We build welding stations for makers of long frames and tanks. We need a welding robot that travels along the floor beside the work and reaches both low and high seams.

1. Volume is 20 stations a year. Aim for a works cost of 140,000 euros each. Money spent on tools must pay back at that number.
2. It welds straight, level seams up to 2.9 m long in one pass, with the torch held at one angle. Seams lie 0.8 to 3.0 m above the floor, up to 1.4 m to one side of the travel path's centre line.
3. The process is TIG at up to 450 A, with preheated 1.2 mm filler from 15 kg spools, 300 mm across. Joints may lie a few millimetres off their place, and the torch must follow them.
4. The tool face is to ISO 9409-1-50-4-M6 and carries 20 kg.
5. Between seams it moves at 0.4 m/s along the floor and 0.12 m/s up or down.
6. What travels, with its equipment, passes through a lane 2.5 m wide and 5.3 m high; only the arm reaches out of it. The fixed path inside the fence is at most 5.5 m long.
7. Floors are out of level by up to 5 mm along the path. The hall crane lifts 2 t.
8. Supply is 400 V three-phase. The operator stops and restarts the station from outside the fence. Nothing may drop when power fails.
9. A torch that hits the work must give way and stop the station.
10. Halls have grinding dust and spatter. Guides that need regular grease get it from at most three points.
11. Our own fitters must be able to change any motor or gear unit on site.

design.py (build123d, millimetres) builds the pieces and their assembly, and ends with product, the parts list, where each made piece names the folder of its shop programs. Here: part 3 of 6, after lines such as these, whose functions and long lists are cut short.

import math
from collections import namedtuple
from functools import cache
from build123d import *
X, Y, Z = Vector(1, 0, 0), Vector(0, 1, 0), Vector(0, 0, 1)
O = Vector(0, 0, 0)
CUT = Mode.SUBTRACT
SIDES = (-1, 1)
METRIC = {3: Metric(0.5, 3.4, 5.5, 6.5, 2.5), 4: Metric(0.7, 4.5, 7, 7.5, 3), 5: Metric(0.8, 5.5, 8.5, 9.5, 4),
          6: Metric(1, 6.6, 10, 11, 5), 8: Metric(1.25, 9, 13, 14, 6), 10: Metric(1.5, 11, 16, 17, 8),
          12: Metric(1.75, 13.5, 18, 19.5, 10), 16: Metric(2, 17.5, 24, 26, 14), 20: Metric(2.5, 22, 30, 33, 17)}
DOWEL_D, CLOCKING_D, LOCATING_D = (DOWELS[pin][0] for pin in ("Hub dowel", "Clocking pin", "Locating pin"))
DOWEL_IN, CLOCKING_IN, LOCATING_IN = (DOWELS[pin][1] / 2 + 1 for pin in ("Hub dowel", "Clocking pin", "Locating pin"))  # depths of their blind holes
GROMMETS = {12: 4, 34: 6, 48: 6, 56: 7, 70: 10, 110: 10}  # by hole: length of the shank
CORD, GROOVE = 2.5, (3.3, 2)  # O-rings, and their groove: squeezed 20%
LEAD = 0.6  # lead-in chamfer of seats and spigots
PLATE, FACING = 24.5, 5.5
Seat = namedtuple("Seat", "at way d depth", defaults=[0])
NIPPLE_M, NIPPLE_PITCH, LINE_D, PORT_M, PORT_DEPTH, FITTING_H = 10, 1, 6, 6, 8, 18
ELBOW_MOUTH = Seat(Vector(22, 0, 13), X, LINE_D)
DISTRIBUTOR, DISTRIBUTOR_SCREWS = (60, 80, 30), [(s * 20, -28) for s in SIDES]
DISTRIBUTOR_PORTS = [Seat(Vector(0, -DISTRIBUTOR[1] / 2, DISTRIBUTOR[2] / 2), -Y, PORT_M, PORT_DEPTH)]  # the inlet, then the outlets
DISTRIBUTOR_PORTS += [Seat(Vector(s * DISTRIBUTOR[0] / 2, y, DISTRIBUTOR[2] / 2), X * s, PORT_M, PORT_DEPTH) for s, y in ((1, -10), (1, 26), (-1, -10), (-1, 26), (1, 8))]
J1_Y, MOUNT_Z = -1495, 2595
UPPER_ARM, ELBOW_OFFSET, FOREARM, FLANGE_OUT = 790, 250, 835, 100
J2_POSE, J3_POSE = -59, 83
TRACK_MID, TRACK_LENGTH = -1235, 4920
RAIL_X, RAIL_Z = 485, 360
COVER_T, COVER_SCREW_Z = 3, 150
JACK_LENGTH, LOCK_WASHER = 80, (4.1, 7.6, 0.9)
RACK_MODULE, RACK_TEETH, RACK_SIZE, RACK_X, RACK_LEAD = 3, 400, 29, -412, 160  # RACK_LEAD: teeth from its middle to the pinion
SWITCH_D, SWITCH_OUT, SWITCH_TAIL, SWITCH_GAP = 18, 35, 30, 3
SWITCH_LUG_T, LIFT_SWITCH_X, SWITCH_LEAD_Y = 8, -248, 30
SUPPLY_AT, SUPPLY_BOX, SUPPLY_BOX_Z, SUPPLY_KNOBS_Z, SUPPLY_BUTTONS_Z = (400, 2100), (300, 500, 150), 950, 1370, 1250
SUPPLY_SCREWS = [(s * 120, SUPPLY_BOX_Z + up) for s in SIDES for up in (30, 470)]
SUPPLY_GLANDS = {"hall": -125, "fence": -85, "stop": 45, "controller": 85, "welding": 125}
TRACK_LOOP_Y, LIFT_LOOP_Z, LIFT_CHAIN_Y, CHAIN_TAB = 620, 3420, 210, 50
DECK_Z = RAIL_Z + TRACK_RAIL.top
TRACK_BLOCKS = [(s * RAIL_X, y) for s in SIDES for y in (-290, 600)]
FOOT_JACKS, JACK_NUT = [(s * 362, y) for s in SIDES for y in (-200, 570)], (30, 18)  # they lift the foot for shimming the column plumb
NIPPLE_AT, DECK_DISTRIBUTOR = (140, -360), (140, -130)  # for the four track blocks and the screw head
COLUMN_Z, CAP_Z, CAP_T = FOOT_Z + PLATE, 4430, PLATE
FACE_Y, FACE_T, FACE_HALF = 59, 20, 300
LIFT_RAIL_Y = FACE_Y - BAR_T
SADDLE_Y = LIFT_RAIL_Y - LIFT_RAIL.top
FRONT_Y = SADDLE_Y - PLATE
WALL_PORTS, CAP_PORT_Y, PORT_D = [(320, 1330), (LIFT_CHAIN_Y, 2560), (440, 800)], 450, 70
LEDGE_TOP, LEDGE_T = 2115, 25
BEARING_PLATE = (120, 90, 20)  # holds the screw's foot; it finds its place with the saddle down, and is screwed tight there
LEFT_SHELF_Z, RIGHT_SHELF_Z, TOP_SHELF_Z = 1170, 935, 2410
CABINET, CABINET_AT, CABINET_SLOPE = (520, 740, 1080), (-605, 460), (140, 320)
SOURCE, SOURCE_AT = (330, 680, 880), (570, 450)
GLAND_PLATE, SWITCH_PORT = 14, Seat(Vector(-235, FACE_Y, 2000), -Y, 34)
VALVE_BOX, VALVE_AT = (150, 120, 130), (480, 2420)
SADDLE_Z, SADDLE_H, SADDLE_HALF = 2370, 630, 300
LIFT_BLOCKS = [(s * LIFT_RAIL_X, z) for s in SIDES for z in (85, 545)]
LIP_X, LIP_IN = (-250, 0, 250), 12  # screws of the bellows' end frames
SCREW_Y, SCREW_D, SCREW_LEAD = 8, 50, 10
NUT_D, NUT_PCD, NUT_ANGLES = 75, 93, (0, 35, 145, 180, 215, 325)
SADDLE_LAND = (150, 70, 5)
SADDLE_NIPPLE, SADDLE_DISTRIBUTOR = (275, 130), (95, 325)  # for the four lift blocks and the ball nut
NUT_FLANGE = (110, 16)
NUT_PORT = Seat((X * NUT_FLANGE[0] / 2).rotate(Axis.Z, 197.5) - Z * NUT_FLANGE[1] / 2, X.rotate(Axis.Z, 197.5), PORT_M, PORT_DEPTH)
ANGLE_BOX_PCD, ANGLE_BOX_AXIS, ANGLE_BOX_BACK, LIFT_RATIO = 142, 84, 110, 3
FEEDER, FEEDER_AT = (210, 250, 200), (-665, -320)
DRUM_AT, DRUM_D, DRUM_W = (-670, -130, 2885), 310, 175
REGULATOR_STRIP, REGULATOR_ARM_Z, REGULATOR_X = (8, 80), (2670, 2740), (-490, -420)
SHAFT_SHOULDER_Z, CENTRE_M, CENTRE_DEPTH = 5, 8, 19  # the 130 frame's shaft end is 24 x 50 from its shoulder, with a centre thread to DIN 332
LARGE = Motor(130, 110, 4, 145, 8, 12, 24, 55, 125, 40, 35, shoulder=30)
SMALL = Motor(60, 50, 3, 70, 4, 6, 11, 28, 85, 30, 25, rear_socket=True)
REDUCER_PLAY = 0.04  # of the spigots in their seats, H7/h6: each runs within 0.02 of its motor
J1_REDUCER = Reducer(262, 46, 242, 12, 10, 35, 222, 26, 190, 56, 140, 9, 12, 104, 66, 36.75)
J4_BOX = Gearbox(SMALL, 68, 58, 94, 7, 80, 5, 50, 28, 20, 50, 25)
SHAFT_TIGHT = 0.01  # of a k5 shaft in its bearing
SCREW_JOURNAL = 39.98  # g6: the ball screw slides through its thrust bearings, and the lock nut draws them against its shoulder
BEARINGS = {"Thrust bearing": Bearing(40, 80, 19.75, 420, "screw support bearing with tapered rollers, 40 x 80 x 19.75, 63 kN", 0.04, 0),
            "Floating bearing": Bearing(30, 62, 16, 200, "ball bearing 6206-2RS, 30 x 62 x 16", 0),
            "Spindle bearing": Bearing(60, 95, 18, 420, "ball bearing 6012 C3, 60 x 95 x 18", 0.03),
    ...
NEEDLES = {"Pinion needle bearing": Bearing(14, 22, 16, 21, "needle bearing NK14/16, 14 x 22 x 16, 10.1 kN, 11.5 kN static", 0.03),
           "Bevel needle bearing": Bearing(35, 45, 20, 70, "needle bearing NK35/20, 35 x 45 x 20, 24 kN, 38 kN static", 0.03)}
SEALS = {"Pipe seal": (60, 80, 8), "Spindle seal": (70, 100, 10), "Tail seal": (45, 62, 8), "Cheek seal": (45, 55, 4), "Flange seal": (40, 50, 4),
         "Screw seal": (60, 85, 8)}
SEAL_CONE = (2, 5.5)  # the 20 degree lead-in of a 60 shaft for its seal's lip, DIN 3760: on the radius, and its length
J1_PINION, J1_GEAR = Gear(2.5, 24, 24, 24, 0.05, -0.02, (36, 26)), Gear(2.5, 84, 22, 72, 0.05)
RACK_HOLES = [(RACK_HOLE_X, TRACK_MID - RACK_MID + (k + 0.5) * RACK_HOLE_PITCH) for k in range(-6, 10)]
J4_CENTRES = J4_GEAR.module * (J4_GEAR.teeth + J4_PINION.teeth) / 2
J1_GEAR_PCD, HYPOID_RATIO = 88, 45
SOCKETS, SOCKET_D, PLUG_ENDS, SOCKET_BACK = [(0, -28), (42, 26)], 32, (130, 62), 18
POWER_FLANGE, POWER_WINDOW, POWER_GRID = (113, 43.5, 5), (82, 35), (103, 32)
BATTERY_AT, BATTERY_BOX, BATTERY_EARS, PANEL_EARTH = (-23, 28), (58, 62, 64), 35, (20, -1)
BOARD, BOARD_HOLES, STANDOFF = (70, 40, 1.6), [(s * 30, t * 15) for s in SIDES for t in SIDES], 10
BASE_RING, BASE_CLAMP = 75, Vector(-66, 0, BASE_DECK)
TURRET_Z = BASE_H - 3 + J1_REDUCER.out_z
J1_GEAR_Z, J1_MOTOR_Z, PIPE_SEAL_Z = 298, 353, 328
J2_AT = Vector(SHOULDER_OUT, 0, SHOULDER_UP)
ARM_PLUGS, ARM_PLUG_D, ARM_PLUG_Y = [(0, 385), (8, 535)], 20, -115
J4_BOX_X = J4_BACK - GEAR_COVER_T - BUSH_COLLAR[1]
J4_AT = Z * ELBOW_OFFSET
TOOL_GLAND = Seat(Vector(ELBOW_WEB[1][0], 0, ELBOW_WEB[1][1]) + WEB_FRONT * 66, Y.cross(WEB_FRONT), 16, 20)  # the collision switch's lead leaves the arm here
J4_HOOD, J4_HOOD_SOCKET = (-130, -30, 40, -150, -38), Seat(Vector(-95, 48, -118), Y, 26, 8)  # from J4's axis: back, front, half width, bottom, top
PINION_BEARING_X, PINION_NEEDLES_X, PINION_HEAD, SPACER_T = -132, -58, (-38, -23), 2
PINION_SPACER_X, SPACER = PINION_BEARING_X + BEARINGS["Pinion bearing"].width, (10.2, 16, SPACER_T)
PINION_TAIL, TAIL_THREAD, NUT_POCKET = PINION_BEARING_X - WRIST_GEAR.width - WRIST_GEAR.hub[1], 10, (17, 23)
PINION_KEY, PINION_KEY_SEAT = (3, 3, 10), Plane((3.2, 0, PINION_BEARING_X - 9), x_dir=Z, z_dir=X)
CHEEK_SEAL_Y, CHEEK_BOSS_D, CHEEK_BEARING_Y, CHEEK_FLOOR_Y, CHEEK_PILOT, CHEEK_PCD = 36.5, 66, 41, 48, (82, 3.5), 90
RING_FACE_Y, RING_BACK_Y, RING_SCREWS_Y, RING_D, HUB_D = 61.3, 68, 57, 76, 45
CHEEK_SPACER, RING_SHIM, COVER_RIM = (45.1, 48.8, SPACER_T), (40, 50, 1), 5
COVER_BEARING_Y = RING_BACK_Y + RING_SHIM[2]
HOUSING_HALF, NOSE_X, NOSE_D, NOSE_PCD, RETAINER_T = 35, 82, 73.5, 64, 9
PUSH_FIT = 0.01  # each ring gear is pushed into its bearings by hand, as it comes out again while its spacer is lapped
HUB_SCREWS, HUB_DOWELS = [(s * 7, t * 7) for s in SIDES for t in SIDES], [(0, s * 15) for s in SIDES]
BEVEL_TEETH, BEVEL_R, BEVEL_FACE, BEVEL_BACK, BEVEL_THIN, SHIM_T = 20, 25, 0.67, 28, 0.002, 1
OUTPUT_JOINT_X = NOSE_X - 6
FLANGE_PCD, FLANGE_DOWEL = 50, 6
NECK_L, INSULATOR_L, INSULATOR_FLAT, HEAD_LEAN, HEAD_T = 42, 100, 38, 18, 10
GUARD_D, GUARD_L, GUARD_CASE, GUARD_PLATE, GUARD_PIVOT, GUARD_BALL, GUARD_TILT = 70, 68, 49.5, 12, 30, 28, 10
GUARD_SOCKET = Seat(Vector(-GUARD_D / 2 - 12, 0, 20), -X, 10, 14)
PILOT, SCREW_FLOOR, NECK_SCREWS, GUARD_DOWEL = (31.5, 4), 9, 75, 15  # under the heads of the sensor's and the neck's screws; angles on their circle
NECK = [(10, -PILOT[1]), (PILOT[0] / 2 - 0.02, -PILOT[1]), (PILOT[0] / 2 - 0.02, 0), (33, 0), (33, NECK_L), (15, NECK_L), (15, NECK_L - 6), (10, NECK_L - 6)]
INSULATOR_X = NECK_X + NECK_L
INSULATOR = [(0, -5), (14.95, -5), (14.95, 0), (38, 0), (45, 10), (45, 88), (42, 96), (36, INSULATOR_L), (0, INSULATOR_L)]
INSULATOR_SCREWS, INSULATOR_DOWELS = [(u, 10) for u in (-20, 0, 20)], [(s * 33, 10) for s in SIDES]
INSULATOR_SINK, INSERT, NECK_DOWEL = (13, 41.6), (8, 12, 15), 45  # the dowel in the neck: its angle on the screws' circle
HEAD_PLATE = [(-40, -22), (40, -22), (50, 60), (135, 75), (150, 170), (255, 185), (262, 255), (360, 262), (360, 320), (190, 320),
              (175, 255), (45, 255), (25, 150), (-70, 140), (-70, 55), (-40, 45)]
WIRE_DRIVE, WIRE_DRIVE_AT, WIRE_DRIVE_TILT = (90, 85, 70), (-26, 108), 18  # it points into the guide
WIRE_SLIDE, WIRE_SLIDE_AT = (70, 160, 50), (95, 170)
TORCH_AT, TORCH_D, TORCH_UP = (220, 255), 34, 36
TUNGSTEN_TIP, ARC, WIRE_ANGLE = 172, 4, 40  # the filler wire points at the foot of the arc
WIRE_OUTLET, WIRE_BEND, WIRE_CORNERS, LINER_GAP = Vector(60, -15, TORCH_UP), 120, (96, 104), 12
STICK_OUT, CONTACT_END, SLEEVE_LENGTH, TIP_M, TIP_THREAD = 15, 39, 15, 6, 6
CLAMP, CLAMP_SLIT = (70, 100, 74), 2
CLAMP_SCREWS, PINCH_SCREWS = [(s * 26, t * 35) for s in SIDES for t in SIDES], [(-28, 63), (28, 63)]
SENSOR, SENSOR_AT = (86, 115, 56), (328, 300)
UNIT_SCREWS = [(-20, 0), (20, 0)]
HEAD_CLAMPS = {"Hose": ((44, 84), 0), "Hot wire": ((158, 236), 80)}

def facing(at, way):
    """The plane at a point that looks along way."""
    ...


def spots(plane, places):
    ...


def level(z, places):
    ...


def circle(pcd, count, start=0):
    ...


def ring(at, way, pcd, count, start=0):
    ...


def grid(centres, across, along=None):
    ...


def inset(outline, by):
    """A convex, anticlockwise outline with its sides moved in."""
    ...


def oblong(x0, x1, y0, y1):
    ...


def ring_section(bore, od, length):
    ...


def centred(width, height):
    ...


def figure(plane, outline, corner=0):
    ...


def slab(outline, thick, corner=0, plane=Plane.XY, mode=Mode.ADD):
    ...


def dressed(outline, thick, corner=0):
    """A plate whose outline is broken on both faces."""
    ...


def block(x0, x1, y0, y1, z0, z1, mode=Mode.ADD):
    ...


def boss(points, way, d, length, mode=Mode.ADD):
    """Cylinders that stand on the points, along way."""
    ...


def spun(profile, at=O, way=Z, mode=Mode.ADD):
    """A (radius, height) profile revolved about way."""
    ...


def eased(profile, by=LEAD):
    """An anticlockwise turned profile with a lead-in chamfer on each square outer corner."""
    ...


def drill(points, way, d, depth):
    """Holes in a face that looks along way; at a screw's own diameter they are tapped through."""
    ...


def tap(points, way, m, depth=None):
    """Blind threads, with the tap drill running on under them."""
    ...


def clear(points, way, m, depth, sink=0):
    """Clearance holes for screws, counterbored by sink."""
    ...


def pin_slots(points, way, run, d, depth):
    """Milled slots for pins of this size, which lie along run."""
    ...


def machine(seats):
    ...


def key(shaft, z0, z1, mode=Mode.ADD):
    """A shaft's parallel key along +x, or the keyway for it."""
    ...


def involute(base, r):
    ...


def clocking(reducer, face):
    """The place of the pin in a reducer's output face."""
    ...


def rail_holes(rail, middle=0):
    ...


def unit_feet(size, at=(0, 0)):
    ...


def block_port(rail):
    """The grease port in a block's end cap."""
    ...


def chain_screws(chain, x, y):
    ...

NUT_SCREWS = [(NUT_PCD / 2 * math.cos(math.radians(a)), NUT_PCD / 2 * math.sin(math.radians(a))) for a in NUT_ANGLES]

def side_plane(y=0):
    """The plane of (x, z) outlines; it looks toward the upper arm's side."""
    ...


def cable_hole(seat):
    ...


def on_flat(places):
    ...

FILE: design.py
def make_insulator():
    with BuildPart() as insulator:
        spun(eased(INSULATOR))
        block(-50, -INSULATOR_FLAT, -50, 50, 0, INSULATOR_L, CUT)
        screws = ring(Z * INSULATOR_L, Z, FLANGE_PCD, 4, 15)
        clear(screws, Z, 6, INSULATOR_L)
        drill(screws, Z, *INSULATOR_SINK)
        drill(ring(O, Z, FLANGE_PCD, 1, NECK_DOWEL), -Z, DOWEL_D, DOWEL_IN)
        tap(on_flat(INSULATOR_SCREWS), -X, INSERT[1], INSERT[2] + 1)
        drill(on_flat(INSULATOR_DOWELS), -X, DOWEL_D, DOWEL_IN)
    return insulator.part


# The head plate lies on the insulator's flat; its x points forward, its y down the torch
HEAD_FACE = Plane((INSULATOR_X + INSULATOR_L / 2, -INSULATOR_FLAT, 0), x_dir=X, z_dir=-Y).rotated((0, -HEAD_LEAN, 0))
HEAD_UNITS = {"Wire drive": (WIRE_DRIVE_AT, UNIT_SCREWS, WIRE_DRIVE_TILT), "Torch clamp": (TORCH_AT, CLAMP_SCREWS, 0),
              "Wire guide": (WIRE_SLIDE_AT, UNIT_SCREWS, 0), "Seam sensor": (SENSOR_AT, UNIT_SCREWS, 0)}


def on_plate(at, places, turn):
    return [tuple(Vector(at) + Vector(place).rotate(Axis.Z, turn))[:2] for place in places]


def on_head(at, up=0, turn=0):
    return Pos(*at, -up) * Rot(0, 0, turn) * Rot(180, 0, 0)


HEAD_MOUNT, HEAD_DOWELS = (on_plate((0, 0), places, -HEAD_LEAN) for places in (INSULATOR_SCREWS, INSULATOR_DOWELS))


def make_head_plate():
    with BuildPart() as plate:
        dressed(HEAD_PLATE, HEAD_T, 8)
        clear(level(HEAD_T, HEAD_MOUNT), Z, 8, HEAD_T)
        drill(level(HEAD_T, HEAD_DOWELS[:1]), Z, DOWEL_D, HEAD_T)
        pin_slots(level(HEAD_T, HEAD_DOWELS[1:]), Z, X.rotate(Axis.Z, -HEAD_LEAN), DOWEL_D, HEAD_T)
        drill(level(HEAD_T, [at for at, turn in HEAD_CLAMPS.values()]), Z, 8, HEAD_T)
        for unit in HEAD_UNITS.values():
            clear(level(HEAD_T, on_plate(*unit)), Z, 6, HEAD_T)
    return plate.part


CLAMP_SEAT = Seat(Vector(0, CLAMP[1] / 2, TORCH_UP), Y, TORCH_D, CLAMP[1])


def make_torch_clamp():
    width, length, height = CLAMP
    with BuildPart() as clamp:
        slab(centred(width, length), height)
        machine({"torch": CLAMP_SEAT})
        block(-CLAMP_SLIT / 2, CLAMP_SLIT / 2, -length, length, TORCH_UP, height, CUT)
        tap(level(0, CLAMP_SCREWS), -Z, 6)
        clear([(width / 2, y, z) for y, z in PINCH_SCREWS], X, 6, width / 2, 18)
        drill([(-width / 2, y, z) for y, z in PINCH_SCREWS], -X, 6, width / 2)
    return clamp.part


# ======== Bought parts ========

def make_screw(m, length):
    size = METRIC[m]
    with BuildPart() as screw:
        boss([O], Z, size.head, m)
        boss([O], -Z, m, length)
        with BuildSketch(Plane.XY.offset(m)):
            RegularPolygon(size.key / 2, 6, major_radius=False)
        extrude(amount=-0.55 * m, mode=CUT)
    return screw.part


def make_jack_screw():
    with BuildPart() as screw:
        with BuildSketch():
            RegularPolygon(15, 6, major_radius=False)
        extrude(amount=12.5)
        boss([O], -Z, 20, JACK_LENGTH)
    return screw.part


def make_jack_nut():
    flats, height = JACK_NUT
    with BuildPart() as nut:
        with BuildSketch():
            RegularPolygon(flats / 2, 6, major_radius=False)
            Circle(10, mode=CUT)
        extrude(amount=height)
    return nut.part


def make_washer(bore, od, thick):
    with BuildPart() as washer:
        spun(ring_section(bore, od, thick))
    return washer.part


def make_grommet(hole):
    r, length = hole / 2 + 0.04, GROMMETS[hole]
    with BuildPart() as grommet:
        spun([(r - 2.5, -length), (r, -length), (r, 0), (r + 3, 0), (r + 3, 1.5), (r + 1.5, 3), (r - 1.5, 3), (r - 2.5, 2)])
    return grommet.part


def make_o_ring(bore):
    with BuildPart() as cord:
        Torus((bore + CORD) / 2, CORD / 2)
    return cord.part


def make_set_screw(m, socket):
    """ISO 4026, as long as it is thick; socket: the depth of its hexagon."""
    with BuildPart() as screw:
        boss([O], -Z, m, m)
        with BuildSketch():
            RegularPolygon(m / 4, 6, major_radius=False)
        extrude(amount=-socket, mode=CUT)
    return screw.part


def make_grease_nipple():
    with BuildPart() as nipple:
        with BuildSketch():
            RegularPolygon(5.5, 6, major_radius=False)
        extrude(amount=4)
        spun([(1, -5.5), (5, -5.5), (5, 4), (2.4, 7), (3.25, 9), (2, 11.5), (1, 11.5)])
    return nipple.part


def make_line_fitting(m=PORT_M):
    """A straight union for a grease line; the relief valve has the same outside."""
    with BuildPart() as fitting:
        with BuildSketch():
            RegularPolygon(5.5, 6, major_radius=False)
        extrude(amount=FITTING_H - 4)
        boss([O], Z, 10, FITTING_H)
        boss([O], -Z, m, 6)
        drill([Z * FITTING_H], Z, 3, FITTING_H + 6)
    return fitting.part


def make_line_elbow():
    mouth = ELBOW_MOUTH.at
    with BuildPart() as elbow:
        slab(centred(14, 14), mouth.Z + 7, 2)
        boss([mouth], -X, 11, mouth.X)
        boss([O], -Z, NIPPLE_M, 8)
        drill([mouth], X, 3, mouth.X)
        drill([Z * -8], -Z, 4, mouth.Z + 10)
    return elbow.part


def make_distributor():
    """Its pistons and their passages are left out."""
    height = DISTRIBUTOR[2]
    with BuildPart() as distributor:
        slab(centred(*DISTRIBUTOR[:2]), height, 2)
        clear(level(height, DISTRIBUTOR_SCREWS), Z, 6, height)
        for port in DISTRIBUTOR_PORTS:
            cable_hole(port)
    return distributor.part


def make_pinion_nut():
    with BuildPart() as nut:
        with BuildSketch():
            RegularPolygon(6.5, 6, major_radius=False)
        extrude(amount=6.8)
        spun([(0, 6.8), (6.1, 6.8), (5.2, 9.2), (0, 9.2)])
        drill([O], -Z, 8, 10)
    return nut.part


def make_clamp(bore, stand):
    """A lined ring about x, on a stud."""
    r = bore / 2
    with BuildPart() as clamp:
        spun([(0, -12), (4, -12), (4, 0), (6.5, 0), (6.5, stand - r - 0.5), (0, stand - r - 0.5)])
        spun(oblong(r, r + 2.5, -8, 8), Z * stand, X)
    return clamp.part


def make_dowel(d, length):
    """It is ground to m6 and driven into a reamed hole; drawn at its nominal size."""
    with BuildPart() as dowel:
        spun(eased(oblong(0, d / 2, 0, length)))
    return dowel.part


def make_bearing_ring(bearing, outer):
    """One ring with the interference of its seat; its half of the balls or rollers is a plain ridge."""
    bore, od, width = (bearing.bore - bearing.grip) / 2, (bearing.od + bearing.tight) / 2, bearing.width
    middle, land = (bore + od) / 2, (od - bore) * 0.3
    rim, edge, row = (od, od - land, middle + 0.02) if outer else (bore, bore + land, middle - 0.02)
    eased_rim = rim + (-0.3 if outer else 0.3)
    with BuildPart() as race:
        spun([(rim, 0.3), (eased_rim, 0), (edge, 0), (edge, 0.5), (row, 0.5), (row, width / 4), (row + land / 2, width / 2), (row, 0.75 * width),
              (row, width - 0.5), (edge, width - 0.5), (edge, width), (eased_rim, width), (rim, width - 0.3)])
    return race.part


def make_needle_bearing(bearing):
    """Ring and needles as one; they run on the gear's own hardened shank."""
    with BuildPart() as race:
        spun(eased(oblong(bearing.bore / 2 + 0.015, (bearing.od + bearing.tight) / 2, 0, bearing.width), 0.3))
    return race.part


def make_seal(bore, od, width):
    """Drawn as it sits; free, its rubber rim is 0.3 larger and its lip 1 smaller."""
    r, rim = bore / 2, od / 2
    with BuildPart() as seal:
        spun([(r + 1, 0), (rim, 0), (rim, width), (rim - 1.5, width), (rim - 1.5, 1.5), (r + 2.5, 1.5), (r + 2, width - 1), (r, width - 1), (r, width - 2)])
    return seal.part


def make_lock_nut(thread, od, height):
    with BuildPart() as nut:
        spun([(thread / 2, 0), (od / 2 - 6, 0), (od / 2, 3), (od / 2, height), (thread / 2, height)])
        with PolarLocations(od / 2, 4):
            Box(6, 7, 3 * height, mode=CUT)
    return nut.part


def make_key(width, height, length):
    with BuildPart() as bar:
        with BuildSketch():
            SlotOverall(length, width)
        extrude(amount=height)
    return bar.part


def rail_section(rail, play=0):
    w, waist, h = rail.w / 2 + play, rail.waist / 2 + play, rail.h
    half = [(w, 0), (w, 0.3 * h), (waist, 0.42 * h), (waist, 0.58 * h), (w, 0.72 * h), (w, h + play)]
    return half + [(-x, z) for x, z in half[::-1]]


def make_rail(rail):
    length = rail.holes * rail.pitch
    with BuildPart() as bar:
        slab(rail_section(rail), length, plane=side_plane(length / 2))
        clear(level(rail.h, rail_holes(rail)), Z, rail.m, rail.h, rail.sink)
    return bar.part


def make_block(rail):
    half, steel = rail.block_w / 2, 0.35 * rail.block_l
    with BuildPart() as runner:
        block(-half, half, -steel, steel, rail.gap, rail.top)
        block(1 - half, half - 1, -rail.block_l / 2, rail.block_l / 2, rail.gap, rail.top - 8)  # end caps with wipers
        slab(rail_section(rail, 0.03), rail.block_l, plane=side_plane(rail.block_l / 2), mode=CUT)
        drill(level(rail.top, grid([(0, 0)], rail.grid)), Z, rail.block_m, 1.8 * rail.block_m)
        cable_hole(block_port(rail))
    return runner.part


def make_rack():
    """Pitch line along y, teeth toward +x, a gap at its middle."""
    m, lean = RACK_MODULE, math.tan(math.radians(20))
    pitch, half = math.pi * m, RACK_TEETH // 2
    teeth = [(x, (k + 0.5) * pitch + s * (pitch / 4 - x * lean)) for k in range(-half, half) for x, s in ((-1.25 * m, -1), (m, -1), (m, 1), (-1.25 * m, 1))]
    with BuildPart() as rack:
        slab([(m - RACK_SIZE, -half * pitch), (-1.25 * m, -half * pitch), *teeth, (-1.25 * m, half * pitch), (m - RACK_SIZE, half * pitch)], RACK_SIZE)
        clear(level(RACK_SIZE, RACK_HOLES), Z, 8, RACK_SIZE, 12)
    return rack.part


def make_buffer(d, height, m):
    with BuildPart() as buffer:
        spun([(0, -1.2 * m), (m / 2, -1.2 * m), (m / 2, 0), (d / 2, 0), (d / 2, height - 3), (d / 2 - 3, height), (0, height)])
    return buffer.part


def make_overtravel_switch():
    with BuildPart() as switch:
        boss([Z * -SWITCH_TAIL], Z, SWITCH_D, SWITCH_OUT + SWITCH_TAIL)
        with BuildSketch():
            RegularPolygon(12, 6, major_radius=False)
        extrude(amount=4)
    return switch.part


def make_chain(chain, moving):
    """A cable chain that turns about z at the origin: its fixed run at -y, or its bend with the moving run; the links are rigid."""
    r, h, plate = chain.radius, chain.height / 2, 10
    if moving:
        half, run, s, bend = chain.width / 2 + plate + 0.05, chain.moving, 1, round(math.pi * r / chain.pitch)
        pins = [Rot(0, 0, 180 * k / bend) * Pos(0, -r) for k in range(bend)] + [Pos(-x, r) for x in range(0, run + 1, chain.pitch)]
    else:
        half, run, s = chain.width / 2, chain.fixed, -1
        pins = [Pos(-x, -r) for x in range(0, run + 1, chain.pitch)]
    with BuildPart() as links:
        with BuildSketch(Plane.XY.offset(-half), Plane.XY.offset(half - plate)):
            for a, b in zip(pins, pins[1:]):
                SlotCenterPoint((a.position + b.position) / 2, b.position, 2 * h - 10)
            with Locations(*pins):
                Circle(h)
                Circle(7, mode=CUT)
        extrude(amount=plate)
        with Locations(*pins[2 if moving else 0:]), Locations((0, h - 5), (0, 5 - h)):
            Box(20, 4, 2 * half - 4)  # cross bars
        block(-run - CHAIN_TAB - 15, -run + 6, s * (r + h - 4), s * (r + h), 1 - half, half - 1)
        clear([(-run - CHAIN_TAB, s * (r + h), z) for z, _ in chain_screws(chain, 0, 0)], Y * s, 6, 4)
    return links.part


def horseshoe(out, wide):
    x, y, back = FACE_HALF + 5 - out, FRONT_Y - 20 + out, FACE_Y - 4
    return [(-x, back), (-x, y), (x, y), (x, back), (x - wide, back), (x - wide, y + wide), (wide - x, y + wide), (wide - x, back)]


def make_bellows(length, folds=40, pleat=25):
    """Pleated fabric round three sides."""
    step = (length - 2 * COVER_T) / (2 * folds)
    depth = math.sqrt(pleat ** 2 - step ** 2)
    with BuildPart() as bellows:
        loft([figure(Plane.XY.offset(COVER_T + k * step), horseshoe(2 if k % 2 else 2 + depth, 1.5)) for k in range(2 * folds + 1)], ruled=True)
    return bellows.part


def make_bellows_frame():
    with BuildPart() as frame:
        slab(horseshoe(8, 26), COVER_T)
        block(-280, 280, FRONT_Y - COVER_T, FRONT_Y, 0, -2 * LIP_IN)
        clear([(x, FRONT_Y, -LIP_IN) for x in LIP_X], Y, 6, COVER_T)
    return frame.part


def octagon(side):
    a, b = side / 2, side * 0.19
    return [(a, -b), (a, b), (b, a), (-b, a), (-a, b), (-a, -b), (-b, -a), (b, -a)]


def make_stator(motor):
    """Flange face on z = 0, body below; the end shields carry the rotor's bearings."""
    with BuildPart() as case:
        slab(centred(motor.side, motor.side), motor.flange, motor.side / 9, Plane.XY.offset(-motor.flange))
        slab(octagon(motor.side), motor.stator, plane=Plane.XY.offset(-motor.stator))
        boss([O], Z, motor.pilot - 0.02, motor.pilot_h)
        drill([Z * -16], Z, 0.55 * motor.side, motor.stator - 28)
        drill([Z * motor.pilot_h], Z, motor.shaft + 0.06, motor.stator + motor.pilot_h)
        if motor.shoulder:
            drill([Z * motor.pilot_h], Z, motor.shoulder + 0.06, 16 + motor.pilot_h)
        clear(ring(O, Z, motor.pcd, 4, 45), Z, motor.m, motor.flange)
    return case.part


def make_rotor(motor):
    tail = motor.stator + motor.brake + 10
    with BuildPart() as rotor:
        boss([Z * -tail], Z, motor.shaft, tail + motor.reach)
        boss([Z * -16.05], -Z, 0.55 * motor.side - 1.2, motor.stator - 28.1)  # magnets
        boss([Z * (-motor.stator - 2)], -Z, 0.7 * motor.side, 5)  # brake disc
        boss([Z * -tail], Z, 0.5 * motor.side, 2)  # code disc
        key(motor.shaft, 0.55 * motor.reach, motor.reach - 1)
        if motor.shoulder:
            boss([Z * SHAFT_SHOULDER_Z], -Z, motor.shoulder, motor.stator / 2)
            tap([Z * motor.reach], Z, CENTRE_M, CENTRE_DEPTH)
    return rotor.part


def make_brake(motor):
    with BuildPart() as brake:
        slab(octagon(motor.side - 1), motor.brake, plane=Plane.XY.offset(-motor.stator - motor.brake))
        drill([Z * -motor.stator], Z, 0.7 * motor.side + 2, 7.3)
        drill([Z * -motor.stator], Z, motor.shaft + 2, motor.brake)
    return brake.part


def motor_socket(motor):
    """The keyed socket for power, brake and encoder: in the back of the cap, or in its side."""
    top, d = -motor.stator - motor.brake, 0.6 * motor.encoder
    if motor.rear_socket:
        return Seat(Z * (top - motor.encoder - 8), -Z, d, 10)
    return Seat(Vector(0.5 * motor.side - 1, 0, top - motor.encoder / 2), X, d, 0.2 * motor.side)


def make_encoder(motor):
    top, r, socket = -motor.stator - motor.brake, 0.38 * motor.side, motor_socket(motor)
    with BuildPart() as cap:
        spun([(0, top - motor.encoder), (r - 5, top - motor.encoder), (r, top - motor.encoder + 5), (r, top), (0, top)])
        boss([socket.at], -socket.way, socket.d, socket.depth)
        drill([Z * top], Z, 0.5 * motor.side + 4, 14)
    return cap.part


def make_motor_hood():
    """The terminal box over the end of J4's motor, which brings its socket out at the side."""
    back, front, half, low, high = J4_HOOD
    motor_face, socket = J4_BOX_X - J4_BOX.length, J4_HOOD_SOCKET
    with BuildPart() as hood:
        slab(oblong(-half, half, low, high), front - back, 6, facing(X * back, X))
        plug_face = facing((motor_face + motor_socket(SMALL).at.Z, 0, -J4_CENTRES), X)
        slab(octagon(SMALL.side), front - back, plane=plug_face.rotated((45, 0, 0)), mode=CUT)
        boss([socket.at], -socket.way, socket.d, socket.depth)
    return hood.part


def make_tool_gland():
    with BuildPart() as gland:
        with BuildSketch():
            RegularPolygon(11, 6, major_radius=False)
        extrude(amount=18)
        spun([(0, -8), (TOOL_GLAND.d / 2, -8), (TOOL_GLAND.d / 2, 18), (10.5, 18), (8, 26), (0, 26)])
        drill([Z * 26], Z, 6, 34)
    return gland.part


def make_reducer_case(unit):
    """The flange seats on z = 0; the pin ring lies below it, in the housing."""
    race, body = (unit.out_d - REDUCER_PLAY) / 2 + 0.06, (unit.body - REDUCER_PLAY) / 2
    with BuildPart() as case:
        spun([(race, -unit.depth), (body - 1, -unit.depth), (body, 1 - unit.depth), (body, GROOVE[1]),
              (body + GROOVE[0], GROOVE[1]), (body + GROOVE[0], 0), (unit.od / 2, 0), (unit.od / 2, unit.flange), (race, unit.flange), (race, 12), (race + 3, 9), (race + 3, -15), (race, -18)])
        clear(ring(Z * unit.flange, Z, unit.pcd, unit.n, 15), Z, unit.m, unit.flange, unit.flange - unit.grip)
    return case.part


def make_reducer_output(unit):
    """The carrier with its cycloid discs, between the two angular bearings."""
    r, hole = (unit.out_d - REDUCER_PLAY) / 2, unit.input_d / 2 + 0.05
    with BuildPart() as carrier:
        spun([(hole, -unit.depth), (r, -unit.depth), (r, -18), (r + 3, -15), (r + 3, 9), (r, 12), (r, unit.out_z - LEAD), (r - LEAD, unit.out_z),
              (unit.bore / 2, unit.out_z), (unit.bore / 2, 15.05), (hole, 15.05)])
        if unit.bore:
            drill([O], Z, unit.input_d + 8.1, 12.1)  # bearing of the centre gear
            spun(oblong(BASE_RING / 2, BASE_RING / 2 + GROOVE[0], unit.out_z - GROOVE[1], unit.out_z), mode=CUT)
        drill(ring(Z * unit.out_z, Z, unit.out_pcd, unit.out_n), Z, unit.out_m, 2 * unit.out_m)
        drill(clocking(unit, Z * unit.out_z), Z, CLOCKING_D, CLOCKING_IN)
    return carrier.part


def make_reducer_input(unit, motor, gap):
    """The input gear, keyed on the shaft of a motor whose flange lies gap below the reducer's."""
    with BuildPart() as sleeve:
        boss([Z * (8 - gap)], Z, unit.input_d, gap + 7)
        drill([Z * -gap], -Z, motor.shaft, motor.reach)
        key(motor.shaft, -gap, motor.reach - gap, CUT)
    return sleeve.part


def make_j1_reducer_input():
    face, bore = TURRET_Z - J1_GEAR_Z, J1_REDUCER.bore / 2
    with BuildPart() as sleeve:
        spun([(bore, face - 8), (J1_GEAR.bore / 2 - 0.01, face - 8), (J1_GEAR.bore / 2 - 0.01, face), (J1_REDUCER.input_d / 2, face), (J1_REDUCER.input_d / 2, 15), (bore, 15)])
        spun(oblong(bore, J1_REDUCER.input_d / 2 + 4, -12.05, -0.05))
        drill(ring(Z * face, Z, J1_GEAR_PCD, 6), -Z, 6, 14)
    return sleeve.part


def motor_flange(motor, plane):
    """A gearbox's flange for its motor, behind the plane."""
    slab(centred(motor.side, motor.side), 2 * motor.m, motor.side / 9, plane.offset(-2 * motor.m))
    drill([plane.origin], plane.z_dir, motor.pilot, motor.pilot_h + 1)
    drill(spots(plane, circle(motor.pcd, 4, 45)), plane.z_dir, motor.m, 2 * motor.m)


def make_gearbox_case(box):
    """Output flange on z = 0, the motor's flange below."""
    motor = box.motor
    with BuildPart() as case:
        boss([O], -Z, box.flange_d, box.flange)
        boss([O], -Z, box.body, box.length - 2 * motor.m)
        boss([O], Z, box.pilot - 0.02, box.nose)
        motor_flange(motor, facing(Z * -box.length, -Z))
        drill([Z * box.nose], Z, box.shaft + 0.06, box.nose + 14)
        drill([Z * -8], Z, 0.7 * motor.side, box.length - motor.reach - 14)
        drill([Z * -box.length], -Z, 2 * motor.shaft + 0.06, motor.reach + 8)
        clear(ring(O, Z, box.pcd, 4), Z, box.m, box.flange)
    return case.part


def make_gearbox_output(box):
    with BuildPart() as carrier:
        boss([Z * -9], Z, box.shaft, box.reach + 9)
        boss([Z * -8.05], -Z, 0.7 * box.motor.side - 1, box.length - box.motor.reach - 14.1)
        key(box.shaft, 0.65 * box.reach, box.reach - 1)
    return carrier.part


def make_input_hub(motor):
    """A gearbox's input, drawn on its motor's shaft."""
    with BuildPart() as hub:
        boss([Z * 7], Z, 2 * motor.shaft, motor.reach - 1.2)
        drill([O], -Z, motor.shaft, motor.reach)
        key(motor.shaft, 0, motor.reach, CUT)
    return hub.part


ANGLE_BOX_FLANGE = facing((0, ANGLE_BOX_BACK, ANGLE_BOX_AXIS), Y)


def make_lift_gearbox_case():
    with BuildPart() as case:
        spun([(0, -5), (44.99, -5), (44.99, 0), (80, 0), (80, 12), (60, 12), (60, 50), (63, 50), (63, 132), (56, 140), (40, 140), (40, 146), (0, 146)])
        boss([Z * ANGLE_BOX_AXIS], Y, 80, ANGLE_BOX_BACK)
        for angle in (-20, 0, 20, 160, 180, 200, 250, 270, 290):  # cooling ribs
            slab([(58, 12), (78, 12), (78, 112), (62, 130), (58, 130)], 6, plane=Plane.XZ.rotated((0, 0, angle)).offset(-3))
        motor_flange(LARGE, ANGLE_BOX_FLANGE)
        drill([Z * -5], -Z, 30.06, 40)
        drill([Z * 30], -Z, 98, 74)
        drill([Z * 5], -Z, 62.1, 16)
        drill([ANGLE_BOX_FLANGE.origin], Y, 2 * LARGE.shaft + 0.06, 70)
        clear(ring(Z * 12, Z, ANGLE_BOX_PCD, 4, 45), Z, 8, 12)
    return case.part


def make_lift_gearbox_output():
    with BuildPart() as shaft:
        boss([Z * -40], Z, 30, 80)
        boss([Z * 5.05], Z, 62, 15.9)  # bearing
        spun([(0, 30.05), (48, 30.05), *[(r, ANGLE_BOX_AXIS - r / LIFT_RATIO - 0.2) for r in (48, 24)], (24, 60), (0, 60)])  # crown wheel
        key(30, -39, -12)
    return shaft.part


def make_lift_gearbox_input():
    with BuildPart() as pinion:
        add(make_input_hub(LARGE))
        spun([(0, 60), *[(r / LIFT_RATIO, ANGLE_BOX_BACK - r) for r in (50, 24)], (0, ANGLE_BOX_BACK - 24)])
    return pinion.part


def make_coupling():
    with BuildPart() as coupling:
        spun([(15, 0), (33, 0), (33, 26), (29, 26), (29, 40), (33, 40), (33, 66), (15, 66), (15, 35), (8, 35), (8, 30), (15, 30)])
        key(30, 0, 66, CUT)
    return coupling.part


SCREW_TOP = CAP_Z + CAP_T  # the ball screw is drawn from the cap's upper face
SCREW_SHOULDER, SCREW_FOOT = -25 - BEARINGS["Thrust bearing"].width, LEDGE_TOP + BEARING_PLATE[2] - 2 - SCREW_TOP


SCREW_COLLAR_Z = SCREW_SHOULDER - 36


def make_ball_screw():
    """Under its bearings' shoulder it has a ground collar for the head's seal."""
    r, land = SCREW_D / 2, SEALS["Screw seal"][0] / 2
    with BuildPart() as screw:
        spun([(0, SCREW_FOOT - 20), (15, SCREW_FOOT - 20), (15, SCREW_FOOT), (19, SCREW_FOOT), (19, SCREW_FOOT + 8), (r, SCREW_FOOT + 8),
              (r, SCREW_COLLAR_Z), (land, SCREW_COLLAR_Z), (land, SCREW_SHOULDER - SEAL_CONE[1]), (land - SEAL_CONE[0], SCREW_SHOULDER),
              (SCREW_JOURNAL / 2, SCREW_SHOULDER), (SCREW_JOURNAL / 2, 2), (20, 2), (20, 17), (15, 17), (15, 50), (0, 50)])
        key(30, 22, 49)
    return screw.part


def make_ball_nut():
    """The load stands on the flange; the safety nut follows below it."""
    with BuildPart() as nut:
        boss([O], -Z, *NUT_FLANGE)
        block(-60, 60, -42.5, 42.5, -20, 5, Mode.INTERSECT)
        boss([Z * -50], Z, NUT_D - 0.02, 127)
        drill([Z * 80], Z, SCREW_D, 140)
        clear(level(0, NUT_SCREWS), Z, 8, NUT_FLANGE[1])
        cable_hole(NUT_PORT)
    return nut.part


def make_hypoid_ring(hub):
    """Drawn along z from the wrist's centre; its teeth, which look inward, are left plain."""
    r, shoulder, collar = (HUB_D - PUSH_FIT) / 2, CHEEK_FLOOR_Y + SPACER_T, CHEEK_SPACER[1] / 2
    stub, end = (BEARINGS["Cover bearing"].bore - PUSH_FIT) / 2, COVER_BEARING_Y + BEARINGS["Cover bearing"].width
    with BuildPart() as wheel:
        spun([(0, hub), (r - 0.5, hub), (r, hub + 0.5), (r, shoulder), (collar, shoulder), (collar, RING_FACE_Y + 2), (27, RING_FACE_Y + 2), (27, RING_FACE_Y),
              (RING_D / 2, RING_FACE_Y), (RING_D / 2, RING_BACK_Y), (stub, RING_BACK_Y), (stub, end - 0.5), (stub - 0.5, end), (0, end)])
        clear(level(end, HUB_SCREWS), Z, 6, end - hub, end - RING_SCREWS_Y)
        drill(level(hub, HUB_DOWELS), -Z, DOWEL_D - 0.02, DOWEL_IN)
    return wheel.part


def make_hypoid_pinion():
    collar, tail, end = PINION_SPACER_X + SPACER_T, PINION_TAIL + 1, PINION_TAIL - TAIL_THREAD
    (heel, toe), journal = PINION_HEAD, NEEDLES["Pinion needle bearing"].bore / 2
    with BuildPart() as pinion:
        spun([(0, end), (4, end), (4, tail), (5, tail), (5, collar), (journal, collar), (journal, heel - 3), (6, heel), (5.6, toe), (0, toe)])
        with Locations(PINION_KEY_SEAT.location):
            add(make_key(*PINION_KEY), mode=CUT)
    return pinion.part


def make_bevel(shank, screws, dowels, first_tooth=0):
    """A mitre gear whose cone meets the origin; shank is its profile behind the teeth, which are involutes on the back cone."""
    module, pitch = 2 * BEVEL_R / BEVEL_TEETH, BEVEL_R * math.sqrt(2)
    rise, base = module / math.sqrt(2), pitch * math.cos(math.radians(20))
    root = (BEVEL_R - 1.25 * rise, BEVEL_R + 1.25 * rise)

    def flank(height, side):
        r = pitch + height * module
        half = (module * math.pi / 2 - BEVEL_THIN) / (2 * pitch) + involute(base, pitch) - involute(base, r)
        return Vector(r * math.cos(half) - pitch, side * r * math.sin(half))

    with BuildPart() as tooth:
        for f in (BEVEL_FACE, 1):
            with BuildSketch(Plane((BEVEL_R * f, 0, BEVEL_R * f), x_dir=X - Z, z_dir=X + Z)):
                with BuildLine():
                    for side in SIDES:
                        Line(flank(-1.6, side) * f, flank(-0.8, side) * f)
                        Spline(*[flank(height, side) * f for height in (-0.8, -0.6, -0.3, 0, 0.45, 0.9)])
                    for height in (-1.6, 0.9):
                        Line(flank(height, -1) * f, flank(height, 1) * f)
                make_face()
        loft()
    with BuildPart() as gear:
        toe = [v * (BEVEL_FACE - 0.02) for v in root]
        spun([(0, toe[1]), tuple(toe), (root[0] * 1.02, root[1] * 1.02), *shank, (0, shank[-1][1])])
        with PolarLocations(0, BEVEL_TEETH, start_angle=first_tooth):
            add(tooth.part)
        drill(level(shank[-1][1], screws), Z, 6, 14)
        drill(level(shank[-1][1], dowels), Z, DOWEL_D, DOWEL_IN)
    return gear.part

CROSS_BEVEL = [(24.2, BEVEL_BACK), *(((HUB_D + SHAFT_TIGHT) / 2, z) for z in (BEVEL_BACK, HOUSING_HALF))]
OUTPUT_BEVEL = [(17.5, BEVEL_BACK + 1), (17.5, NOSE_X - 10), (15, NOSE_X - 10), (15, OUTPUT_JOINT_X - 0.5), (14.5, OUTPUT_JOINT_X)]


def make_eye_bolt():
    with BuildPart() as eye:
        spun([(0, -16), (5, -16), (5, 0), (12.5, 0), (10, 8), (0, 8)])
        with Locations(Pos(0, 0, 24) * Rot(90, 0, 0)):
            Torus(17.5, 5)
    return eye.part


def make_core_plug():
    with BuildPart() as plug:
        spun([(0, -6), (ARM_PLUG_D / 2, -6), (ARM_PLUG_D / 2, 0), (13, 0), (13, 2), (10, 4), (0, 4)])
    return plug.part


def make_base_socket():
    r, end = SOCKET_D / 2, PLUG_ENDS[1]
    with BuildPart() as socket:
        spun([(0, -SOCKET_BACK), (r, -SOCKET_BACK), (r, 0), (21, 0), (21, 5), (18, 5), (18, 14), (21, 14), (21, 34), (16, 38), (14, end), (0, end)])
    return socket.part


def make_power_socket():
    """A bulkhead housing, with the plug's hood latched on it."""
    length, width, thick = POWER_FLANGE
    with BuildPart() as socket:
        slab(centred(length, width), thick, 3)
        slab(inset(centred(*POWER_WINDOW), 0.5), SOCKET_BACK, 2, Plane.XY.offset(-SOCKET_BACK))  # contact modules
        slab(centred(90, width - 4), 29, 4)
        slab(centred(93.5, width), 76, 5, Plane.XY.offset(29))  # hood
        slab(centred(length - 4, 20), 26, 3, Plane.XY.offset(18))  # latches
        boss([Z * PLUG_ENDS[0]], -Z, 36, 30)  # gland
        clear(level(thick, grid([(0, 0)], *POWER_GRID)), Z, 4, thick)
    return socket.part


def make_socket_nut():
    with BuildPart() as nut:
        with BuildSketch():
            RegularPolygon(18, 6, major_radius=False)
            Circle(SOCKET_D / 2, mode=CUT)
        extrude(amount=4)
    return nut.part


def make_battery_box():
    with BuildPart() as box:
        slab(centred(2 * BATTERY_EARS + 12, 20), 4, 4)
        slab(centred(*BATTERY_BOX[:2]), BATTERY_BOX[2], 6)
        clear([(s * BATTERY_EARS, 0, 4) for s in SIDES], Z, 4, 4)
    return box.part


def make_standoff():
    with BuildPart() as post:
        with BuildSketch():
            RegularPolygon(2.75, 6, major_radius=False)
        extrude(amount=STANDOFF)
        boss([O], -Z, 3, 3.5)
        drill([Z * STANDOFF], Z, 3, 7)
    return post.part


def louvres(plane, width, count, pitch):
    with Locations(plane.location), GridLocations(1, pitch, 1, count):
        Box(width, pitch / 2, 4, mode=CUT)


def casing(size, corner):
    """A unit's case on z = 0, rounded along its length, with four M8 threads underneath."""
    width, length, height = size
    slab(oblong(-width / 2, width / 2, 0, height), length, corner, side_plane(length / 2))
    drill(level(0, unit_feet(size)), -Z, 8, 18)


CABINET_SIDE = [(-CABINET[0] / 2, 0), (CABINET[0] / 2, 0), (CABINET[0] / 2, CABINET[2]), (CABINET_SLOPE[0] - CABINET[0] / 2, CABINET[2]),
                (-CABINET[0] / 2, CABINET[2] - CABINET_SLOPE[1])]
DESK = Plane((CABINET_SIDE[4][0], 0, CABINET_SIDE[4][1]), x_dir=-Y, z_dir=(-CABINET_SLOPE[1], 0, CABINET_SLOPE[0]))
DOOR_T = 22
HEAT_EXCHANGER, HEAT_EXCHANGER_AT = (320, 510, 16), (90, 345)  # on the door


def make_cabinet():
    depth, width, height = CABINET
    with BuildPart() as cabinet:
        slab(CABINET_SIDE, width, plane=side_plane(width / 2))
        slab(inset(CABINET_SIDE, 20), width - 8, plane=side_plane(width / 2 - 4), mode=CUT)
        block(-depth / 2, 0, 30 - width / 2, width / 2 - 30, 40, 730, CUT)  # doorway
        block(60, 63, -width / 2, width / 2, 10, height - 10)  # mounting panel
        drill(level(0, unit_feet(CABINET)), -Z, 8, 18)
        block(100, depth / 2, -width / 2, 1.5 - width / 2, 655, 661, CUT)  # seam of the rear box
        boss([(-66, -width / 2, 864)], -Y, 70, 30)  # glands
        boss([(-150, -width / 2, 745)], -Y, 28, 22)
        boss([(depth / 2, WALL_PORTS[0][0] - CABINET_AT[1], WALL_PORTS[0][1] - LEFT_SHELF_Z)], X, 110, GLAND_PLATE)
        louvres(facing((depth / 2, 0, 850), X), 500, 8, 30)
        with Locations(*[Pos(x, y, height + 18) * Rot(90, 0, 0) for x, y in grid([(110, 0)], 170, width - 60)]):
            Torus(19, 5)  # lifting eyes
    return cabinet.part


def make_cabinet_door():
    depth, width, height = CABINET
    with BuildPart() as door:
        block(-depth / 2 - DOOR_T, -depth / 2, -width / 2, width / 2, 10, height - CABINET_SLOPE[1] + 4)
        slab(oblong(-width / 2, width / 2, 0, math.hypot(*CABINET_SLOPE)), DOOR_T, plane=DESK)
        boss(spots(DESK.offset(DOOR_T), [(u, 270) for u in (-40, 40, 120)]), DESK.z_dir, 28, 12)  # start, reset, mode
        exchanger = facing((-depth / 2 - DOOR_T, *HEAT_EXCHANGER_AT), -X)
        slab(centred(*HEAT_EXCHANGER[:2]), HEAT_EXCHANGER[2], 6, exchanger)
        louvres(exchanger.offset(HEAT_EXCHANGER[2]), 240, 14, 30)
    return door.part


def make_door_latch():
    with BuildPart() as latch:
        slab(centred(90, 100), 10, 8)
        slab(centred(24, 84), 30, 8)
    return latch.part


def make_stop_button():
    with BuildPart() as button:
        spun([(0, 0), (14, 0), (14, 18), (21, 18), (21, 28), (14, 33), (0, 33)])
    return button.part


def supply_gland(name, under=0):
    return Vector(SUPPLY_GLANDS[name], SUPPLY_BOX_Z - 25 - under, SUPPLY_BOX[2] / 2)


def make_supply_box():
    """Its back lies on z = 0; y is the height above the floor."""
    width, height, depth = SUPPLY_BOX
    outline = oblong(-width / 2, width / 2, SUPPLY_BOX_Z, SUPPLY_BOX_Z + height)
    with BuildPart() as box:
        slab(outline, depth - 15, 4)
        slab(inset(outline, 5), depth, 4)  # door
        slab(inset(outline, 8), depth - 17, plane=Plane.XY.offset(15), mode=CUT)
        boss([supply_gland(name) for name in SUPPLY_GLANDS], Y, 34, 25)
        boss([(x, SUPPLY_BUTTONS_Z, depth) for x in (-70, 0, 70)], Z, 28, 12)  # start, reset, and the mode's key switch
        drill(level(0, SUPPLY_SCREWS), -Z, 8, 15)
    return box.part


def make_main_switch():
    with BuildPart() as handle:
        slab(centred(88, 88), 8, 6)
        boss([O], Z, 66, 22)
        slab(centred(18, 66), 44, 6)
    return handle.part


def make_pendant():
    with BuildPart() as pendant:
        slab([(-75, -170), (75, -170), (80, -10), (125, 20), (125, 190), (-125, 190), (-125, 20), (-80, -10)], 50, 20)
        slab(oblong(-90, 90, 40, 170), 4, 4, Plane.XY.offset(46), CUT)
    return pendant.part


def make_module(width, height, depth):
    """A unit of the controller: a board with its finned cover."""
    with BuildPart() as module:
        slab(centred(width, height), 6)
        slab(centred(width - 16, height - 30), depth)
        louvres(Plane.XY.offset(depth), width - 36, int(height / 50), 30)
    return module.part


def make_cabinet_fan():
    with BuildPart() as fan:
        slab(centred(120, 120), 38, 8)
        spun(oblong(24, 57, 4, 38), mode=CUT)
    return fan.part


def make_welding_source():
    width, length, height = SOURCE
    with BuildPart() as source:
        casing(SOURCE, 22)
        for s in SIDES:  # carrying handles
            boss([(-width / 2 - 35, s * (length / 2 - 20), height + 45)], X, 36, width + 70)
            boss([(t * (width / 2 - 30), s * (length / 2 - 20), height - 5) for t in SIDES], Z, 30, 50)
            louvres(facing((s * width / 2, -150, 520), X * s), 220, 8, 24)
        boss([(-width / 2, -length / 2 - 10, 50)], X, 36, width)
    return source.part


def make_unit_front(width, height):
    """The dark front of a welding unit: grille, knobs and sockets."""
    with BuildPart() as front:
        slab(centred(width, height), 8, 10)
        louvres(Plane.XY.offset(8), width - 50, int(height / 45), 20)
        boss([(u * width / 4, s * (height / 2 - 24), 8) for u in (-1, 0, 1) for s in SIDES], Z, 24, 16)
    return front.part


def make_small_unit(size):
    with BuildPart() as unit:
        casing(size, 16)
        for s in SIDES:
            louvres(facing((s * size[0] / 2, 0, size[2] / 2), X * s), size[1] / 2, 5, 20)
    return unit.part


def make_wire_feeder():
    width, length, height = FEEDER
    with BuildPart() as feeder:
        casing(FEEDER, 8)
        block(-80, 80, -length / 2, 25 - length / 2, 30, 170, CUT)
        boss([(x, 25 - length / 2, z) for x, z in grid([(0, 100)], 64, 44)], -Y, 40, 20)  # feed rolls
        boss([(-width / 2, -90, 90)], -X, 30, 25)
        boss([(width / 2, -100, 36)], X, 40, 22)  # the knob for the rolls' pressure
    return feeder.part


def make_spool_drum():
    r = DRUM_D / 2
    with BuildPart() as drum:
        spun([(0, 0), (r - 8, 0), (r, 8), (r, 80), (r + 4, 80), (r + 4, 92), (r, 92), (r - 2, DRUM_W - 8), (r - 10, DRUM_W), (r - 22, DRUM_W),
              (r - 28, DRUM_W - 8), (0, DRUM_W - 8)])
        drill([(0, s * 20, 0) for s in SIDES], -Z, 8, 18)
    return drum.part


def make_valve_box():
    out, width, height = VALVE_BOX
    with BuildPart() as box:
        slab(centred(width, height), out, 14)
        slab(centred(40, height + 48), 4, 6)
        clear([(0, s * (height / 2 + 12), 4) for s in SIDES], Z, 6, 4)
    return box.part


def make_regulator():
    with BuildPart() as regulator:
        slab(centred(130, 56), 44, 8)
        boss([(-45, 0, 44)], Z, 40, 34)
        boss([(15, -28, 26)], -Y, 40, 16)
        boss([(-85, 0, 24)], X, 22, 175)
        drill([(s * (REGULATOR_X[1] - REGULATOR_X[0]) / 2, 0, 0) for s in SIDES], -Z, 8, 18)
    return regulator.part


def make_collision_sensor_case():
    """Its springs, seats and switch are left out, and the plate sits on a ball."""
    with BuildPart() as case:
        spun(eased([(0, -PILOT[1]), *NECK[1:3], (GUARD_D / 2, 0), (GUARD_D / 2, GUARD_CASE), (0, GUARD_CASE)]))
        boss([GUARD_SOCKET.at], -GUARD_SOCKET.way, GUARD_SOCKET.d, GUARD_SOCKET.depth)
        spun([(0, GUARD_PIVOT), (9, GUARD_PIVOT), (13, GUARD_CASE), (0, GUARD_CASE)], mode=CUT)
        with Locations(Z * GUARD_PIVOT):
            Sphere(GUARD_BALL / 2 + 0.02, mode=CUT)
        clear(ring(Z * GUARD_CASE, Z, FLANGE_PCD, 4, 45), Z, 6, GUARD_CASE, GUARD_CASE - SCREW_FLOOR)
        drill([(0, FLANGE_PCD / 2, 0)], -Z, FLANGE_DOWEL + 0.02, 10)
    return case.part


def make_collision_sensor_plate():
    back, face = GUARD_L - GUARD_PLATE, Z * GUARD_L
    with BuildPart() as plate:
        spun(eased([(0, GUARD_PIVOT), (8, GUARD_PIVOT), (8, back), (GUARD_D / 2, back), (GUARD_D / 2, GUARD_L), (0, GUARD_L)]))
        with Locations(Z * GUARD_PIVOT):
            Sphere(GUARD_BALL / 2)
        machine({"pilot": Seat(face, Z, PILOT[0], PILOT[1] + 1)})
        drill(ring(face, Z, FLANGE_PCD, 4, 45), Z, METRIC[6].sink, GUARD_PLATE)  # the way to the case's screws
        drill(ring(face, Z, FLANGE_PCD, 4, NECK_SCREWS), Z, 6, GUARD_PLATE)
        drill(ring(face, Z, FLANGE_PCD, 1, GUARD_DOWEL), Z, DOWEL_D, DOWEL_IN)
    return plate.part


def head_unit(size, corner):
    """A unit of the head on z = 0, with two M6 threads; its y points up the torch."""
    slab(centred(*size[:2]), size[2], corner)
    drill(level(0, UNIT_SCREWS), -Z, 6, 14)


def make_wire_drive():
    with BuildPart() as drive:
        head_unit(WIRE_DRIVE, 12)
        boss([(0, 0, WIRE_DRIVE[2])], Z, 52, 22)
        boss([WIRE_OUTLET], -X, 20, 2 * WIRE_OUTLET.X)
    return drive.part


# As the wire guide is drawn: the pull drive, the pool, and the way from it back along the wire
GUIDE_DRIVE = on_head(WIRE_SLIDE_AT).inverse() * on_head(WIRE_DRIVE_AT, turn=WIRE_DRIVE_TILT)
POOL = Vector(TORCH_AT[0] - WIRE_SLIDE_AT[0], WIRE_SLIDE_AT[1] - TORCH_AT[1] - TUNGSTEN_TIP - ARC, TORCH_UP)
UP_WIRE = -X.rotate(Axis.Z, -WIRE_ANGLE)
TIP_END, NECK_END = POOL + UP_WIRE * CONTACT_END, POOL + UP_WIRE * (CONTACT_END + SLEEVE_LENGTH)
HOT_TERMINAL = Seat(POOL + UP_WIRE * (CONTACT_END - 6) - Z * 16, -Z, 8, 14)


def make_wire_guide():
    with BuildPart() as guide:
        head_unit(WIRE_SLIDE, 4)
        block(-45, 30, -70, -10, 50, 78)
        boss([(-8, -40, 78)], Z, 34, 18)
        boss([(0, 45, 50)], Z, 34, 22)
        with BuildLine() as way:
            FilletPolyline(*[(GUIDE_DRIVE * Pos(WIRE_OUTLET + X * run)).position for run in (LINER_GAP, WIRE_CORNERS[0])],
                           POOL + UP_WIRE * WIRE_CORNERS[1], NECK_END, radius=WIRE_BEND)
        with BuildSketch(Plane(way.line @ 0, z_dir=way.line % 0)):
            Circle(3.5)
        sweep(path=way.line)
        boss([NECK_END], -UP_WIRE, TIP_M, TIP_THREAD)
    return guide.part


def make_tip_sleeve():
    """Insulates the contact tip from the guide's neck."""
    with BuildPart() as sleeve:
        spun(ring_section(TIP_M, 2 * TIP_M, SLEEVE_LENGTH), TIP_END, UP_WIRE)
    return sleeve.part


def make_contact_tip():
    with BuildPart() as tip:
        spun([(0.7, STICK_OUT), (1.5, STICK_OUT), (3, STICK_OUT + 12), (5, STICK_OUT + 14), (5, CONTACT_END), (0.7, CONTACT_END)], POOL, UP_WIRE)
        spun(ring_section(1.4, TIP_M, TIP_THREAD), TIP_END, UP_WIRE)
        boss([HOT_TERMINAL.at], -HOT_TERMINAL.way, HOT_TERMINAL.d, HOT_TERMINAL.depth)
    return tip.part


def make_torch():
    """Along z from the middle of its clamp; the arc burns below."""
    r, collar = TORCH_D / 2, CLAMP[1] / 2
    with BuildPart() as torch:
        spun([(0, -134), (8, -134), (8, -122), (r - 2, -122), (r, -118), (r, collar), (26, collar), (26, 80), (33, 84), (33, 150), (20, 156), (20, 172), (0, 172)])
        slab(centred(50, 50), 82, 8, Plane.XY.offset(172))
    return torch.part


def make_nozzle():
    with BuildPart() as nozzle:
        spun([(0, -TUNGSTEN_TIP), (1.6, -166), (1.6, -140), (8, -140), (8, -160), (11, -160), (16, -146), (16, -122), (8, -122), (8, -136), (0, -136)])
    return nozzle.part


def make_seam_sensor():
    width, height, depth = SENSOR
    with BuildPart() as sensor:
        slab([(-width / 2, -height / 2), (width / 2, -height / 2), (width / 2, 10), (15, height / 2), (-width / 2, height / 2)], depth, 5)
        drill(level(0, UNIT_SCREWS), -Z, 6, 14)
        boss([(-20, height / 2, depth / 2)], Y, 18, 40)
        block(-40, -5, -height / 2 - 18, -height / 2, 8, depth - 8)  # spatter shield
        drill([(20, -height / 2, depth / 2)], -Y, 22, 4)  # camera window
    return sensor.part


# ======== Where each copy goes, in the order of assembly ========

MOUNT = Pos(0, J1_Y, MOUNT_Z) * Rot(0, 0, -90) * Rot(180, 0, 0)
SHOULDER = MOUNT * Pos(J2_AT) * Rot(0, J2_POSE, 0)
ELBOW = SHOULDER * Pos(0, 0, UPPER_ARM) * Rot(0, J3_POSE, 0)
ROLL = ELBOW * Pos(J4_AT)
WRIST = ROLL * Pos(FOREARM, 0, 0)
HEAD = WRIST * HEAD_FACE.location
FLOOR = Location()
STAND = facing(SUPPLY_AT, Y).location * Rot(0, 0, 180)
TRACK_LUGS = [Pos(0, TRACK_MID + s * TRACK_LENGTH / 2, DECK_Z - SWITCH_GAP - SWITCH_OUT - SWITCH_LUG_T) * Rot(0, 0, 90 + 90 * s) for s in SIDES]
LIFT_LUGS = [facing((LIFT_SWITCH_X, SADDLE_Y + SWITCH_GAP + SWITCH_OUT + SWITCH_LUG_T, z), -Y).location * Rot(0, 0, turn) for z, turn in ((LEDGE_TOP, 0), (CAP_Z, 180))]
PLACES, BODIES, JOINS, MOTORS = {}, {"track": []}, [], {}


def point(frame, at):
    return [round(v, 4) for v in (frame * Pos(Vector(at))).position]


def heading(frame, way):
    return [round(v, 7) for v in (frame * Pos(Vector(way))).position - frame.position]


def copies(piece, shape):
    return [place * shape for place in PLACES[piece]]


def on(at, way, turn=0):
    return facing(at, way).location * Rot(0, 0, turn)


def along(x, way=X, turn=0):
    return on(X * x, way, turn)


# What is greased, and from where; the blocks' ports look at each other
TRACK_RUNNERS = [Pos(x, y, RAIL_Z) * Rot(0, 0, 180 * (y > 0)) for x, y in TRACK_BLOCKS]
LIFT_RUNNERS = [on((x, LIFT_RAIL_Y, SADDLE_Z + z), -Y, 180 * (z > SADDLE_H / 2)) for x, z in LIFT_BLOCKS]
SCREW_AT, NUT_AT, SADDLE_BACK = Pos(0, SCREW_Y, SCREW_TOP), Pos(0, SCREW_Y, SADDLE_Z), on((0, SADDLE_Y, SADDLE_Z), -Y)
GreaseFeed = namedtuple("GreaseFeed", "nipple elbow distributor")
DECK_FEED, SADDLE_FEED = (GreaseFeed(plate * Pos(*nipple, PLATE), plate * on(nipple, -Z, -90), plate * on((*distributor, -land), -Z, 180))
                          for plate, nipple, distributor, land in ((Pos(0, 0, DECK_Z), NIPPLE_AT, DECK_DISTRIBUTOR, 0),
                                                                   (SADDLE_BACK, SADDLE_NIPPLE, SADDLE_DISTRIBUTOR, SADDLE_LAND[2])))
